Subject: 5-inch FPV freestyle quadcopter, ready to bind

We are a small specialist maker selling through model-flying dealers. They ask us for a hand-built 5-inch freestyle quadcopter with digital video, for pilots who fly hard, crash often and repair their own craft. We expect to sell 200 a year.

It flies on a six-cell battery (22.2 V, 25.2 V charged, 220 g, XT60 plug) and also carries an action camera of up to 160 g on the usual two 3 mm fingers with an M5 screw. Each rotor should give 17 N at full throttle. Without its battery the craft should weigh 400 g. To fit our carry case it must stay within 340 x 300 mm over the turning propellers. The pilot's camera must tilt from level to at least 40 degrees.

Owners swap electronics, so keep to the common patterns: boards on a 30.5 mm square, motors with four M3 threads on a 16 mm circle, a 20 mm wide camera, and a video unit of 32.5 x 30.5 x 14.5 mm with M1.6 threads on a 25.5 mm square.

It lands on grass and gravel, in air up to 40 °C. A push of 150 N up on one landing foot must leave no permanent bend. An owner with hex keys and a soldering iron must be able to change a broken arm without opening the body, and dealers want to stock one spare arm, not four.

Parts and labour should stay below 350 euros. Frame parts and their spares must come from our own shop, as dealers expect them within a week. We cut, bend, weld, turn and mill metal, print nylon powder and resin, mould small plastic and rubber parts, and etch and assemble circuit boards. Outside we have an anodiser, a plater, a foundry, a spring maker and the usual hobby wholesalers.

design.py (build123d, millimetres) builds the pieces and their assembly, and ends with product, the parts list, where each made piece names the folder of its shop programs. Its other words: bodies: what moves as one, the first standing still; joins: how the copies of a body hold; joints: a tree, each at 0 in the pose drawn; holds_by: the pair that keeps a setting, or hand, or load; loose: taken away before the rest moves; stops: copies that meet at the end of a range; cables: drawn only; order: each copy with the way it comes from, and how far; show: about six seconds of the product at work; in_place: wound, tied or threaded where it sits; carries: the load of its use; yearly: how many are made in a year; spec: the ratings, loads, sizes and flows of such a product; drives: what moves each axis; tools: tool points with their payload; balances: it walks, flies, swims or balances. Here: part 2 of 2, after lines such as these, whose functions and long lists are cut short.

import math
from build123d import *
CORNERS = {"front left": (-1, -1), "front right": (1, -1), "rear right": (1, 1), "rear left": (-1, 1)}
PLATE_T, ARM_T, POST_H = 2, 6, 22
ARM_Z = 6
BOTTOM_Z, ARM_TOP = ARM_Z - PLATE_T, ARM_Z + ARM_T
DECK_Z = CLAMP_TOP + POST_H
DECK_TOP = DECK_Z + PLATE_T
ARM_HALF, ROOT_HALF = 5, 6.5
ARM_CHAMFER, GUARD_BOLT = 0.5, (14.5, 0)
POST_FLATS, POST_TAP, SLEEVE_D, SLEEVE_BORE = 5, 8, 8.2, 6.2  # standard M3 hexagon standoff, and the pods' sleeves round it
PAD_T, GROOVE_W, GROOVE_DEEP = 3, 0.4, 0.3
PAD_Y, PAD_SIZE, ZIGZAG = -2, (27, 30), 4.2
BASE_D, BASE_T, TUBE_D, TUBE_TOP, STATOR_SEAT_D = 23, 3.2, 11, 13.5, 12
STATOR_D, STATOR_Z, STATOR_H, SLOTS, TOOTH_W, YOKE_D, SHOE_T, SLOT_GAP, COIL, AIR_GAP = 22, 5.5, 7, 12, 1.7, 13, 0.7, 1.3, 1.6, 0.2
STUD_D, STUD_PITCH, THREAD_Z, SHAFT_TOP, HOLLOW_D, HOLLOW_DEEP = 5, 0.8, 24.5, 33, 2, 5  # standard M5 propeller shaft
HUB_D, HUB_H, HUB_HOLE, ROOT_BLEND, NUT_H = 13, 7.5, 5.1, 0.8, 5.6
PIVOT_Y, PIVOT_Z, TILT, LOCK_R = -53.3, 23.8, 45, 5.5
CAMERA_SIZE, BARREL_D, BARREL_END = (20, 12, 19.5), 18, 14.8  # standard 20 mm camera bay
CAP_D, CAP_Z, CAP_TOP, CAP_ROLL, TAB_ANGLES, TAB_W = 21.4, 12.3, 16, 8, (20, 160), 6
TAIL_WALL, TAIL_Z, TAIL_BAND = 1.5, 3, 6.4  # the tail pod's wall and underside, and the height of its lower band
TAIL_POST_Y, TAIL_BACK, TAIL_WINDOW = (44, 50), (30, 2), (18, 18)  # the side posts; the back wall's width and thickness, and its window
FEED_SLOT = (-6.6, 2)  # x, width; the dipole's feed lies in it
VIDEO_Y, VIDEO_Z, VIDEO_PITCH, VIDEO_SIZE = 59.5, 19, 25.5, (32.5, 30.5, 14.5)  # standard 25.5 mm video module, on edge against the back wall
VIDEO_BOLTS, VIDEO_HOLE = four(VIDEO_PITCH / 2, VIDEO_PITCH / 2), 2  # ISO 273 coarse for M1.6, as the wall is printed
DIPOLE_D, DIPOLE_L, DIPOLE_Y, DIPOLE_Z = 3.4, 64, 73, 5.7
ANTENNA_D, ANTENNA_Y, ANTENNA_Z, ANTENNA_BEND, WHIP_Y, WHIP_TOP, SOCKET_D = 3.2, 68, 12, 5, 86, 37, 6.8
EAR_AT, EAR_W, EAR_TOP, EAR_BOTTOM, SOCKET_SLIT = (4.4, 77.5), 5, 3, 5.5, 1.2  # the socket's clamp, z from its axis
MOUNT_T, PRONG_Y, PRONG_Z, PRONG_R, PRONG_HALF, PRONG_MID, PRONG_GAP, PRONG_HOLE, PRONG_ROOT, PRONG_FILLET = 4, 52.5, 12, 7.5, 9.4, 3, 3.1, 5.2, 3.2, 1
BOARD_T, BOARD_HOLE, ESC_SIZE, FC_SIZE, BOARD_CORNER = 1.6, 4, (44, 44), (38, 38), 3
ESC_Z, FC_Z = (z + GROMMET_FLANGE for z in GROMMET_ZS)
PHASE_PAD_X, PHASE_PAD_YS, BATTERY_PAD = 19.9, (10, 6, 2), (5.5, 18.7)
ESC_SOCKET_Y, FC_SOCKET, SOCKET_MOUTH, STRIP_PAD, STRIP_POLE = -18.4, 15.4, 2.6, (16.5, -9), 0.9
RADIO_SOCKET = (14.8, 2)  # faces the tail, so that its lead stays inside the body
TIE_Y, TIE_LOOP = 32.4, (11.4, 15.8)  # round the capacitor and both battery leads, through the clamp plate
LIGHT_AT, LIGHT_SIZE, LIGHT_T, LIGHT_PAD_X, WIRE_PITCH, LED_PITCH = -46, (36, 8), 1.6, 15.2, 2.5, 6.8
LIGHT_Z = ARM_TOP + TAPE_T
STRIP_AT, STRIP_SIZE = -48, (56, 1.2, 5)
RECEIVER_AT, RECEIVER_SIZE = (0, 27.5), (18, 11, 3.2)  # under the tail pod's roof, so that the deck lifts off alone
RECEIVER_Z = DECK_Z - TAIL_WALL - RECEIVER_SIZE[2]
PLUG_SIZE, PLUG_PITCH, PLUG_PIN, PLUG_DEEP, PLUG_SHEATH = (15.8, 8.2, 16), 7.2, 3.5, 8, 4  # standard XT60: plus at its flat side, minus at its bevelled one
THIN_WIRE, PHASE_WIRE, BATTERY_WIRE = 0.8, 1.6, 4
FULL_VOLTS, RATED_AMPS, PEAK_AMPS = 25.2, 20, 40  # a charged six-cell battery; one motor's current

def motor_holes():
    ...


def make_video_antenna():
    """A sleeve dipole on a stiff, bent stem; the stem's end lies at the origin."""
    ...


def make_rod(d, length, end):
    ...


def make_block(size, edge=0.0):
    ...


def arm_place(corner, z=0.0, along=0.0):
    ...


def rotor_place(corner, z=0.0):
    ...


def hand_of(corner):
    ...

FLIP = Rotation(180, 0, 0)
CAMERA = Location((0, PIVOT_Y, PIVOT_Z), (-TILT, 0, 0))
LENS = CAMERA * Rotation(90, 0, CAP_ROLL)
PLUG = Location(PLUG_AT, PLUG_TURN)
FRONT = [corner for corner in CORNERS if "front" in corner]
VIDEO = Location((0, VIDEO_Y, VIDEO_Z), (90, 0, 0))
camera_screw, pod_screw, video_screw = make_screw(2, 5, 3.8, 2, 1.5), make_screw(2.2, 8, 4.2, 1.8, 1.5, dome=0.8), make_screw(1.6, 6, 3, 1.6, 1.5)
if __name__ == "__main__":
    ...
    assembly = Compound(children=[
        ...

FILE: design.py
        *[VIDEO * Pos(x, y, -TAIL_BACK[1]) * FLIP * video_screw for x, y in VIDEO_BOLTS],  # Video screw
        Pos(0, ANTENNA_Y, ANTENNA_Z) * make_video_antenna(),  # Video antenna-1
        Pos(*EAR_AT, ANTENNA_Z + EAR_TOP) * pod_screw,  # Pod screw-5
        Pos(*RECEIVER_AT, RECEIVER_Z) * make_block(RECEIVER_SIZE, 1),  # Receiver-1
        Location((-DIPOLE_L / 2, DIPOLE_Y, DIPOLE_Z), (0, 90, 0)) * make_rod(DIPOLE_D, DIPOLE_L, 1.2),  # Receiver antenna-1
    ])


# ================================================================ product
def made(name, material, finish, **more):
    return {name: {"folder": name.lower().replace(" ", "_"), "material": material, "finish": finish, **more}}


def bought(name, what, finish, **more):
    return {name: {"bought": what, "finish": finish, **more}}


def thread(male, d, pitch, start, end):
    return {"male": male, "d": d, "pitch": pitch, "from": list(start), "to": list(end)}


CHARCOAL, GREY, SLATE, BRONZE_GREY, RED = "#3c4042 anodised", "#a0a5aa plastic", "#72777b plastic", "#7d766e anodised", "#f0304f plastic"
ALLOY = "aluminium 7075-T6"
MOTOR = f"brushless outrunner motor 2207, 1800 KV, shaft 5, {FULL_VOLTS} V {PEAK_AMPS} A, balanced"
PROPELLER = "propeller 5.1 x 3.4, three blades, bore 5, polycarbonate, balanced"
LOCKED = "with thread lock patch"
XT60 = "XT60 plug, male, with sheath, 60 A, 180 A burst"
PIECES = {
    **made("Bottom plate", ALLOY, CHARCOAL), **made("Clamp plate", ALLOY, CHARCOAL), **made("Top deck", ALLOY, "#505453 anodised"),
    **made("Arm", ALLOY, CHARCOAL, threads=[thread(False, 3, 0.5, (*GUARD_BOLT, 0), (*GUARD_BOLT, ARM_T))]), **made("Tail mount", ALLOY, "#74787b anodised"),
    **made("Arm guard", "TPU", GREY), **made("Lens guard", "PA12", "#c4c7ca plastic", flexible=True), **made("Nose pod", "PA12", SLATE), **made("Tail pod", "PA12", SLATE),
    **made("Battery pad", "rubber", "#555b5a rubber"), **made("Front pad", "rubber", "#555b5a rubber"),
    **made("Speed controller", "FR4", "black"), **made("Flight controller", "FR4", "black"), **made("Arm board", "FR4", "white"),
    **bought("Motor base", MOTOR, BRONZE_GREY, material="aluminium 7075", grams=4.6,
             threads=[thread(False, 3, 0.5, (p.X, p.Y, 0), (p.X, p.Y, BASE_T)) for p in motor_holes()]),
    **bought("Stator core", MOTOR, "#4c5a50 paint", material="silicon steel", grams=8), **bought("Stator winding", MOTOR, "copper", material="copper", grams=5.9),
    **bought("Bell", MOTOR, BRONZE_GREY, material="aluminium and steel", grams=12.3),
    **bought("Shaft", MOTOR, "titanium", material="titanium alloy Ti-6Al-4V", grams=2.2, threads=[thread(True, STUD_D, STUD_PITCH, (0, 0, THREAD_Z), (0, 0, SHAFT_TOP))]),
    **bought("Propeller CCW", f"{PROPELLER}, anticlockwise", RED, material="PC", grams=3.9), **bought("Propeller CW", f"{PROPELLER}, clockwise", RED, material="PC", grams=3.9),
    **bought("Standoff", "hexagon standoff M3 x 22, female-female, 5 across flats, aluminium", "black anodised", material="aluminium 6061-T6", grams=1,
             threads=[thread(False, 3, 0.5, (0, 0, z), (0, 0, z + POST_TAP)) for z in (0, POST_H - POST_TAP)]),
    **bought("Press nut", "CLINCH M3", "stainless steel"),  # the hardened kind, for sheet to 90 HRB
    **bought("Nose nut", "ISO4032 M3", "stainless steel"), **bought("Mount nut", "ISO4035 M5", "stainless steel"),
    **bought("Stack nut", "ISO10511 M3", "zinc steel"), **bought("Pod screw", "TAPPING 2.2x8", "blackened steel"),
    **bought("Arm screw", f"ISO7380 M3x16 {LOCKED}", "stainless steel"), **bought("Root screw", f"ISO7380 M3x12 {LOCKED}", "stainless steel"),
    **bought("Deck screw", f"ISO7380 M3x8 {LOCKED}", "stainless steel"), **bought("Mount screw", f"ISO7380 M3x12 {LOCKED}", "stainless steel"),
    **bought("Nose screw", f"ISO7380 M3x6 {LOCKED}", "stainless steel"), **bought("Motor screw", f"ISO7380 M3x6 {LOCKED}", "stainless steel"),
    **bought("Stack screw", f"ISO7380 M3x22 {LOCKED}", "stainless steel"), **bought("Guard screw", f"ISO7380 M3x8 {LOCKED}", "blackened steel"),
    **bought("Camera screw", f"ISO4762 M2x5 {LOCKED}", "blackened steel"), **bought("Video screw", f"ISO4762 M1.6x6 {LOCKED}", "blackened steel"),
    **bought("Propeller nut", "flanged nylon-insert lock nut M5, low", "zinc steel", material="steel", grams=1.8,
             threads=[thread(False, STUD_D, STUD_PITCH, (0, 0, 0), (0, 0, NUT_H))]),
    **bought("Lead tie", "cable tie 2.5 x 100, nylon, 80 N", "black plastic", material="PA6", grams=0.2, flexible=True),
    **bought("Battery strap", "battery strap 20 x 250, hook and loop, with buckle", "black plastic", material="PA6", grams=6, flexible=True),
    **bought("Capacitor pad", "self-adhesive foam strip 6 x 1.2, squeezed to 0.8", "black foam", material="foam", grams=0.05),
    **bought("Foam tape", "double-sided foam tape 8 x 0.6", "black foam", material="foam", grams=0.1),
    **bought("Board sleeve", "elastic silicone sleeve, bore 6, wall 0.3, clear", "clear", material="silicone", grams=0.1, flexible=True),
    **bought("Lead sleeve", "heat-shrink sleeve 6, black", "#44474d plastic", material="PVC", grams=0.1, flexible=True),
    **bought("LED strip", "COB LED strip 5 mm, 5 V 0.5 W, self-adhesive", "white plastic", material="silicone", grams=0.6),
    **bought("Grommet", "flight stack grommet M3 for a 4 mm hole", "#3a6ec4 rubber", material="silicone", grams=0.12),
    **bought("Capacitor", "electrolytic capacitor 1000 uF 35 V, low ESR, 10 x 20", "black plastic", material="aluminium", grams=3),
    **bought("Plug housing", XT60, "#26282c plastic", material="PA6", grams=2), **bought("Plug contact", XT60, "gold", material="brass", grams=1.3),
    **bought("Camera", "digital HD FPV camera, 20 mm, fed by its coaxial cable", "#4a4d52 plastic", material="aluminium and glass", grams=9,
             threads=[thread(False, 2, 0.4, (s * CAMERA_SIZE[0] / 2, 0, z), (s * (CAMERA_SIZE[0] / 2 - 3), 0, z)) for s in (-1, 1) for z in (0, -LOCK_R)]),
    **bought("Lens cap", "push-on lens cap 18", "#454c57 plastic", material="PP", grams=0.8),
    **bought("Video module", "digital HD video transmitter, 7.4 to 26.4 V, 9 W", "#8d9094 anodised", material="aluminium", grams=28,
             threads=[thread(False, 1.6, 0.35, (x, y, 0), (x, y, 4.5)) for x, y in VIDEO_BOLTS]),
    **bought("Video antenna", "sleeve dipole antenna 5.8 GHz on a bent stem, with pigtail", "black plastic", material="ABS", grams=1.5),
    **bought("Receiver", "control receiver 2.4 GHz, 5 V 0.5 W, sleeved", "black plastic", material="FR4", grams=1.2),
    **bought("Receiver antenna", "T dipole antenna 2.4 GHz", "#2c3034 plastic", material="TPE", grams=1.2),
}


def copies(name, count, group=0):
    """The names of one group of copies: copies("Motor screw", 4, 1) are those of the second motor."""
    return [f"{name}-{group * count + k + 1}" for k in range(count)]


def put(names, way, travel=30):
    return {"put": [names] if isinstance(names, str) else names, "from": list(way), "travel": travel}


def way_of(place, x, y, z):
    """A direction in a placed piece, as the product sees it."""
    return tuple((place * Pos(x, y, z)).position - place.position)


def cable(d, finish, *points, last="frame"):
    """A cable through points, heading at each from the one before to the one after."""
    points = [Vector(p) for p in points]
    heads = [((points[min(k + 1, len(points) - 1)] - p).normalized() if k + 1 < len(points) else Vector())
             + ((p - points[k - 1]).normalized() if k else Vector()) for k, p in enumerate(points)]
    bodies = ["frame"] * (len(points) - 1) + [last]
    return {"d": d, "finish": finish, "through": [[b, list(p), list(h.normalized())] for b, p, h in zip(bodies, points, heads)]}


def ribbon(cores, *stations):
    """Thin wires side by side at the sockets' pitch; a station is a point, and the way in which the wires lie across there."""
    return [cable(THIN_WIRE, "black plastic", *[Vector(p) + Vector(across).normalized() * (k - (cores - 1) / 2) for p, across in stations]) for k in range(cores)]


def phase_wires(corner):
    """Three wires from the speed controller round the standoff to the arm board, and three from there to the winding."""
    sx, sy = CORNERS[corner]
    on_board, on_esc, wires = LIGHT_Z + LIGHT_T + PHASE_WIRE / 2, ESC_Z + BOARD_T + PHASE_WIRE / 2, []
    for k, pad_y in enumerate(PHASE_PAD_YS):
        def along(x, pitch, z):
            return (arm_place(corner, z, x) * Pos(0, sx * sy * (1 - k) * pitch)).position
        wires.append(cable(PHASE_WIRE, "black rubber", (sx * PHASE_PAD_X, sy * pad_y, on_esc), (sx * (22.3 + 0.9 * k), sy * (pad_y + 5.5), on_esc + 0.1),
                           (sx * (24.5 + 1.6 * k), sy * (22 - k), 18.2), (sx * (26.4 + 1.8 * k), sy * (32 - 1.6 * k), 15.9),
                           along(LIGHT_AT - LIGHT_PAD_X - 3, WIRE_PITCH, on_board + 0.2), along(LIGHT_AT - LIGHT_PAD_X, WIRE_PITCH, on_board)))
        wires.append(cable(PHASE_WIRE, "black rubber", along(LIGHT_AT + LIGHT_PAD_X, WIRE_PITCH, on_board), along(-27, WIRE_PITCH, on_board),
                           *[along(-r, 1.7, ARM_TOP + z) for r, z in ((22, 1.7), (15.5, 1.3), (12, 0.85), (9.6, 1.5), (7.9, 3.2), (7.4, STATOR_Z - COIL + 0.3))]))
    return wires


def strip_lead(corner, pole):
    """From the flight controller's side, inside the standoff and over the clamp plate's edge to an LED strip's inner end."""
    side, apart = CORNERS[corner][0], pole * 0.5
    end = arm_place(corner, ARM_Z + ARM_T / 2 + pole, STRIP_AT - STRIP_SIZE[0] / 2) * Pos(0, -side * (ARM_HALF + STRIP_SIZE[1] / 2))
    return cable(THIN_WIRE, "black plastic", (side * STRIP_PAD[0], STRIP_PAD[1] + pole * STRIP_POLE, FC_TOP + THIN_WIRE / 2), (side * 20.8, -12, 26.5 + apart),
                 (side * 20.8, -19, 24 + apart), (side * (17 + apart), -26, 20), (side * (13.2 + apart), -33.5, 16.4), (side * (14.3 + apart), -37.3, 13), end.position)


def battery_lead(side, *arch):
    """From its pad, under the tie on the capacitor's shoulder, up through the deck and over the arch, where the two cross, into the plug."""
    x, y = side * BATTERY_PAD[0], BATTERY_PAD[1]
    back = PLUG_SIZE[2] + PLUG_SHEATH
    return cable(BATTERY_WIRE, "#d0202c rubber" if side > 0 else "black rubber", (x, y, ESC_Z + BOARD_T + BATTERY_WIRE / 2), (side * 6.3, 24.5, 22.8), (side * 4.3, 29.4, 25.4),
                 (side * 3.6, TIE_Y, 25.8), *arch, *[(PLUG * Pos(-side * PLUG_PITCH / 2, 0, -z)).position for z in (back + 3, back)])


ABOVE, BELOW, FLAT = (0, 0, 1), (0, 0, -1), (1, 0, 0)
LENS_AXIS = way_of(LENS, 0, 0, 1)
FC_TOP = FC_Z + BOARD_T
FC_MOUTH, FC_PLUG_Z = FC_SOCKET + SOCKET_MOUTH, FC_TOP + 1.5
PROPELLERS = dict(zip(CORNERS, ("Propeller CCW-1", "Propeller CW-1", "Propeller CCW-2", "Propeller CW-2")))
VIDEO_FACE = VIDEO_Y - VIDEO_SIZE[2]
RECEIVER_YS, RECEIVER_MIDDLE = [RECEIVER_AT[1] + s * RECEIVER_SIZE[1] / 2 for s in (-1, 1)], RECEIVER_Z + RECEIVER_SIZE[2] / 2
BODIES, JOINS, JOINTS, DRIVES, LIGHTS, ON_ARMS = {"frame": ["Bottom plate-1"]}, [], [], [], [], []
for k, corner in enumerate(CORNERS):
    n, sleeves, outward = k + 1, copies("Board sleeve", 2, k), way_of(arm_place(corner), 1, 0, 0)
    motor = [f"{name}-{n}" for name in ("Motor base", "Stator core", "Stator winding", "Bell", "Shaft")]
    BODIES[f"{corner} rotor"] = [f"Bell-{n}", f"Shaft-{n}", f"Propeller nut-{n}", PROPELLERS[corner]]
    JOINS += [[f"Foam tape-{n}", f"Arm-{n}", "glue"], [f"Arm board-{n}", f"Foam tape-{n}", "glue"],
              *[[s, f"Arm board-{n}", "clamp"] for s in sleeves]]  # they grip by their stretch
    JOINTS.append({"name": f"{corner} rotor", "type": "hinge", "on": "frame", "moves": f"{corner} rotor", "at": list(rotor_place(corner).position),
                   "axis": [0, 0, hand_of(corner)]})
    # 1800 rpm a volt gives 5.3 mN m an ampere: 20 A steady, 40 A peak; 31,000 rpm under load
    DRIVES.append({"joint": f"{corner} rotor", "by": [f"Stator core-{n}", f"Bell-{n}"], "rated": 0.1, "peak": 0.2, "speed": 31000 * 6, "brake": False})
    LIGHTS.append({"group": f"light {n}", "steps": [{"put": [f"Arm board-{n}"]}, put(sleeves[0], [-v for v in outward]), put(sleeves[1], outward)]})
    # the lead sleeve goes on over the motor's leads, and the board's sleeves are slid home after soldering
    ON_ARMS += [put(f"Arm guard-{n}", outward, 45), put(f"Guard screw-{n}", BELOW), put(f"Lead sleeve-{n}", ABOVE), put(motor, ABOVE, 40),
                put(copies("Motor screw", 4, k), BELOW), put(f"Foam tape-{n}", ABOVE), put(f"@light {n}", ABOVE)]

product = {
    "name": "5-inch FPV freestyle quadcopter",
    "yearly": 200,
    "pieces": PIECES,
    "bodies": {**BODIES, "camera": ["Camera-1", "Lens guard-1", *copies("Camera screw", 4)], "cap": ["Lens cap-1"]},
    "joins": JOINS + [*[[nut, "Clamp plate-1", "press"] for nut in copies("Press nut", 8)], ["Mount nut-1", "Tail mount-1", "glue"],
                      ["Battery pad-1", "Top deck-1", "glue"], ["Front pad-1", "Top deck-1", "glue"], ["Capacitor pad-1", "Clamp plate-1", "glue"],
                      ["Receiver-1", "Tail pod-1", "glue"],  # by double-sided tape
                      ["LED strip-1", "Arm-1", "glue"], ["LED strip-2", "Arm-2", "glue"], ["Capacitor-1", "Speed controller-1", "solder"],
                      ["Lead tie-1", "Clamp plate-1", "tie"], ["Battery strap-1", "Top deck-1", "tie"], ["Video antenna-1", "Tail pod-1", "clamp"],
                      ["Lens guard-1", "Camera-1", "snap"], ["Receiver antenna-1", "Tail pod-1", "snap"]],
    "joints": JOINTS + [
        {"name": "camera tilt", "type": "hinge", "on": "frame", "moves": "camera", "at": [0, PIVOT_Y, PIVOT_Z], "axis": [1, 0, 0], "range": [0, TILT],
         "holds_by": ["Camera screw-3", "Nose pod-1"]},
        {"name": "lens cap", "type": "slide", "on": "camera", "moves": "cap", "at": list((LENS * Pos(Z=CAP_TOP)).position), "axis": list(LENS_AXIS),
         "range": [0, 15], "loose": True}],
    "stops": [{"joint": "camera tilt", "at": end, "between": ["Camera screw-3", "Nose pod-1"]} for end in (0, TILT)],
    "drives": DRIVES,
    "tools": [{"on": "Battery pad-1", "at": [0, PAD_Y, DECK_TOP + PAD_T], "payload_kg": 0.22},  # battery
              {"on": "Tail mount-1", "at": [0, PRONG_Y, DECK_TOP + PRONG_Z], "payload_kg": 0.16}],  # action camera
    "balances": True,
    "carries": [{"on": ["Battery pad-1"], "newtons": 23}, {"on": ["Tail mount-1"], "newtons": 14}],  # each payload at full thrust
    # Rail     Source                              Feeds
    # 22.2 V   six-cell battery on the XT60 plug   speed controller (50 A steady, 160 A for 10 s) by two 12 AWG leads; flight controller by the harness
    #          25.2 V when charged                 transistors of 40 V and regulators of 36 V, with surge clamps on both boards
    # phases   one half bridge each, 1.8 mOhm      20 AWG wire, arm board with its LEDs, motor lead, winding; back-EMF returns on the same wires
    # 8 V      speed controller, 0.5 A             its four gate drivers, and by a 3.3 V regulator its four processors
    # 9 V      flight controller, 1.5 A            video module (1 A) by its six-wire lead; the camera by its coaxial cable
    # 5 V      flight controller, 0.8 A            receiver (0.1 A) by four wires; two LED strips (0.1 A each)
    # 3.3 V    flight controller, 0.15 A           processor, motion sensor, barometer, log memory
    # Stop: disarming or loss of the link ends the four throttle signals, and the bridges open. Such a craft has no fuse or switch: the plug isolates it.
    # Heat: from 90 C at the speed controller's hottest processor the flight controller cuts back all four motors together
    # The leads to the boards' sockets end in keyed plugs, which are not drawn
    "cables": [
        *[wire for corner in CORNERS for wire in phase_wires(corner)],
        battery_lead(-1, (-3, 35.5, 26.7), (-2.4, 39.3, 32), (-2.5, 41, 40.5), (2, 42.5, 49.5), (8.5, 42, 55.5), (16, 37, 60)),  # minus, to the plug's bevelled side
        battery_lead(1, (3, 35.5, 26.7), (2.4, 39.3, 32), (1.5, 38.5, 40), (2.5, 37.5, 51), (8, 33.5, 58.5)),  # plus, red, to its flat side; a printed plus marks its pad
        *ribbon(8, *[((0, y, z), FLAT) for y, z in ((ESC_SOCKET_Y - SOCKET_MOUTH, 21), (-23.8, 21.7), (-25.2, 24.2), (-23.8, 26.7), (-FC_MOUTH, FC_PLUG_Z))]),  # harness
        *ribbon(6, ((0, FC_MOUTH, FC_PLUG_Z), FLAT), ((0.8, 21.5, 27.5), FLAT), ((4.4, 26, 28.4), (1, 0, -1)), ((7.6, 31, 27.9), BELOW), ((7.6, 36, 27), (0, -0.4, -1)),
                ((7.6, 40, 21.5), (0, -1, -1)), ((7.6, VIDEO_FACE, 18), BELOW)),  # video lead, slack enough to lift the pod off its standoffs
        cable(1.4, "black plastic", (-7.6, VIDEO_FACE, 18), (-7.6, 40, 21.5), (-7.7, 34, 28), (-6, 25, 29.9), (0, 14, 30.5), (0, -15, 30.5), (0, -25, 29.2), (0, -33, 24),
              (0, -42, 18.5), (CAMERA * Pos(0, CAMERA_SIZE[1] / 2, 0)).position, last="camera"),  # camera coax
        *ribbon(4, ((RADIO_SOCKET[0], RADIO_SOCKET[1] + SOCKET_MOUTH, FC_PLUG_Z), FLAT), ((13.5, 7.9, 29), (1, 1, 0)), ((9.5, 9.4, 31.4), (0, 1, 0)), ((1, 9.6, 32.7), (0, 1, 0)),
                ((-3, 11.3, 32.8), (1, 1, 0)), ((-4.6, 15.5, 32.8), FLAT), ((-4.6, RECEIVER_YS[0], RECEIVER_MIDDLE), FLAT)),  # receiver lead, in a slack loop
        cable(1, "black plastic", (FEED_SLOT[0], RECEIVER_YS[1], RECEIVER_MIDDLE), *[(FEED_SLOT[0], y, DECK_Z - TAIL_WALL / 2) for y in (43.5, 47, 59, 62.5)],
              (FEED_SLOT[0], 65.5, 31), (-3.5, 65.5, 18), (-2.5, 65.8, 9.5), (-1.5, 67.5, 6.4), (0, DIPOLE_Y - DIPOLE_D / 2, DIPOLE_Z)),  # dipole's feed
        cable(1, "black plastic", (0, ANTENNA_Y, ANTENNA_Z), (1.5, 64.8, 12.3), (7, 64, 14), (15, 63.5, 17), (19.3, 59.5, 19), (18.8, 55.8, 20),
              (VIDEO_SIZE[0] / 2, 54.5, 20.5)),  # video antenna's pigtail
        *[strip_lead(corner, pole) for corner in FRONT for pole in (-1, 1)],
    ],
    "order": [
        *LIGHTS,
        {"group": "clamp", "steps": [{"put": ["Clamp plate-1"]}, put(copies("Press nut", 8), ABOVE), put(copies("Stack screw", 4), BELOW),
                                     put(copies("Standoff", 2, 2), ABOVE), put(copies("Deck screw", 2, 2), BELOW)]},
        {"group": "speed controller", "steps": [{"put": ["Speed controller-1"]}, put(copies("Grommet", 4), ABOVE), put("Capacitor-1", ABOVE)]},
        {"group": "flight controller", "steps": [{"put": ["Flight controller-1"]}, put(copies("Grommet", 4, 1), ABOVE)]},
        {"group": "tail", "steps": [{"put": ["Tail pod-1"]}, put("Video module-1", BELOW, 40), put(copies("Video screw", 4), (0, 1, 0)), put("Video antenna-1", (0, 1, 0)),
                                    put("Pod screw-5", ABOVE), put("Receiver antenna-1", BELOW), put("Receiver-1", BELOW, 35)]},
        {"group": "mount", "steps": [{"put": ["Tail mount-1"]}, put("Mount nut-1", FLAT, 15)]},
        {"put": ["Bottom plate-1"]}, *[put(arm_name, ABOVE) for arm_name in copies("Arm", 4)], put("@clamp", ABOVE, 40),
        put(copies("Root screw", 4), BELOW), put(copies("Standoff", 4), ABOVE), put(copies("Arm screw", 4), BELOW),
        *ON_ARMS, put(copies("LED strip", 2), (0, -1, 0)),
        put("Capacitor pad-1", ABOVE), put("@speed controller", ABOVE), {"put": ["Lead tie-1"], "in_place": "tied"},
        put("@flight controller", ABOVE), put(copies("Stack nut", 4), ABOVE),
        put("@tail", ABOVE, 45), put("Nose pod-1", ABOVE, 45), put("Nose screw-1", ABOVE, 40), put("Nose nut-1", BELOW), put("Camera-1", ABOVE),
        put(["Camera screw-1", "Camera screw-3"], (-1, 0, 0), 15), put(["Camera screw-2", "Camera screw-4"], (1, 0, 0), 15),
        put("Top deck-1", ABOVE), put(copies("Deck screw", 4), ABOVE), put(copies("Pod screw", 4), ABOVE), put("@mount", ABOVE), put(copies("Mount screw", 2), ABOVE),
        put(["Battery pad-1", "Front pad-1"], ABOVE), {"put": ["Battery strap-1"], "in_place": "tied"}, put(["Plug housing-1", *copies("Plug contact", 2)], ABOVE),
        put("Lens guard-1", LENS_AXIS), put("Lens cap-1", LENS_AXIS), put(list(PROPELLERS.values()), ABOVE), put(copies("Propeller nut", 4), ABOVE),
    ],
    "show": [{"move": {"lens cap": 15}, "seconds": 0.6}, {"move": {"camera tilt": 30}, "seconds": 1}, {"light": True, "seconds": 0.4},
             {"move": {f"{corner} rotor": 360 for corner in CORNERS}, "seconds": 1},
             {"move": {f"{corner} rotor": 2880 for corner in CORNERS}, "seconds": 3, "steady": True}],
    "spec": {"grams": 400, "volts": 22.2, "mates": [["Clamp plate-1", "holes 30.5"]],
             "loads": [{"on": f"Motor base-{k + 1}", "newtons": 17, "way": [0, 0, 1]} for k in range(4)]},
}
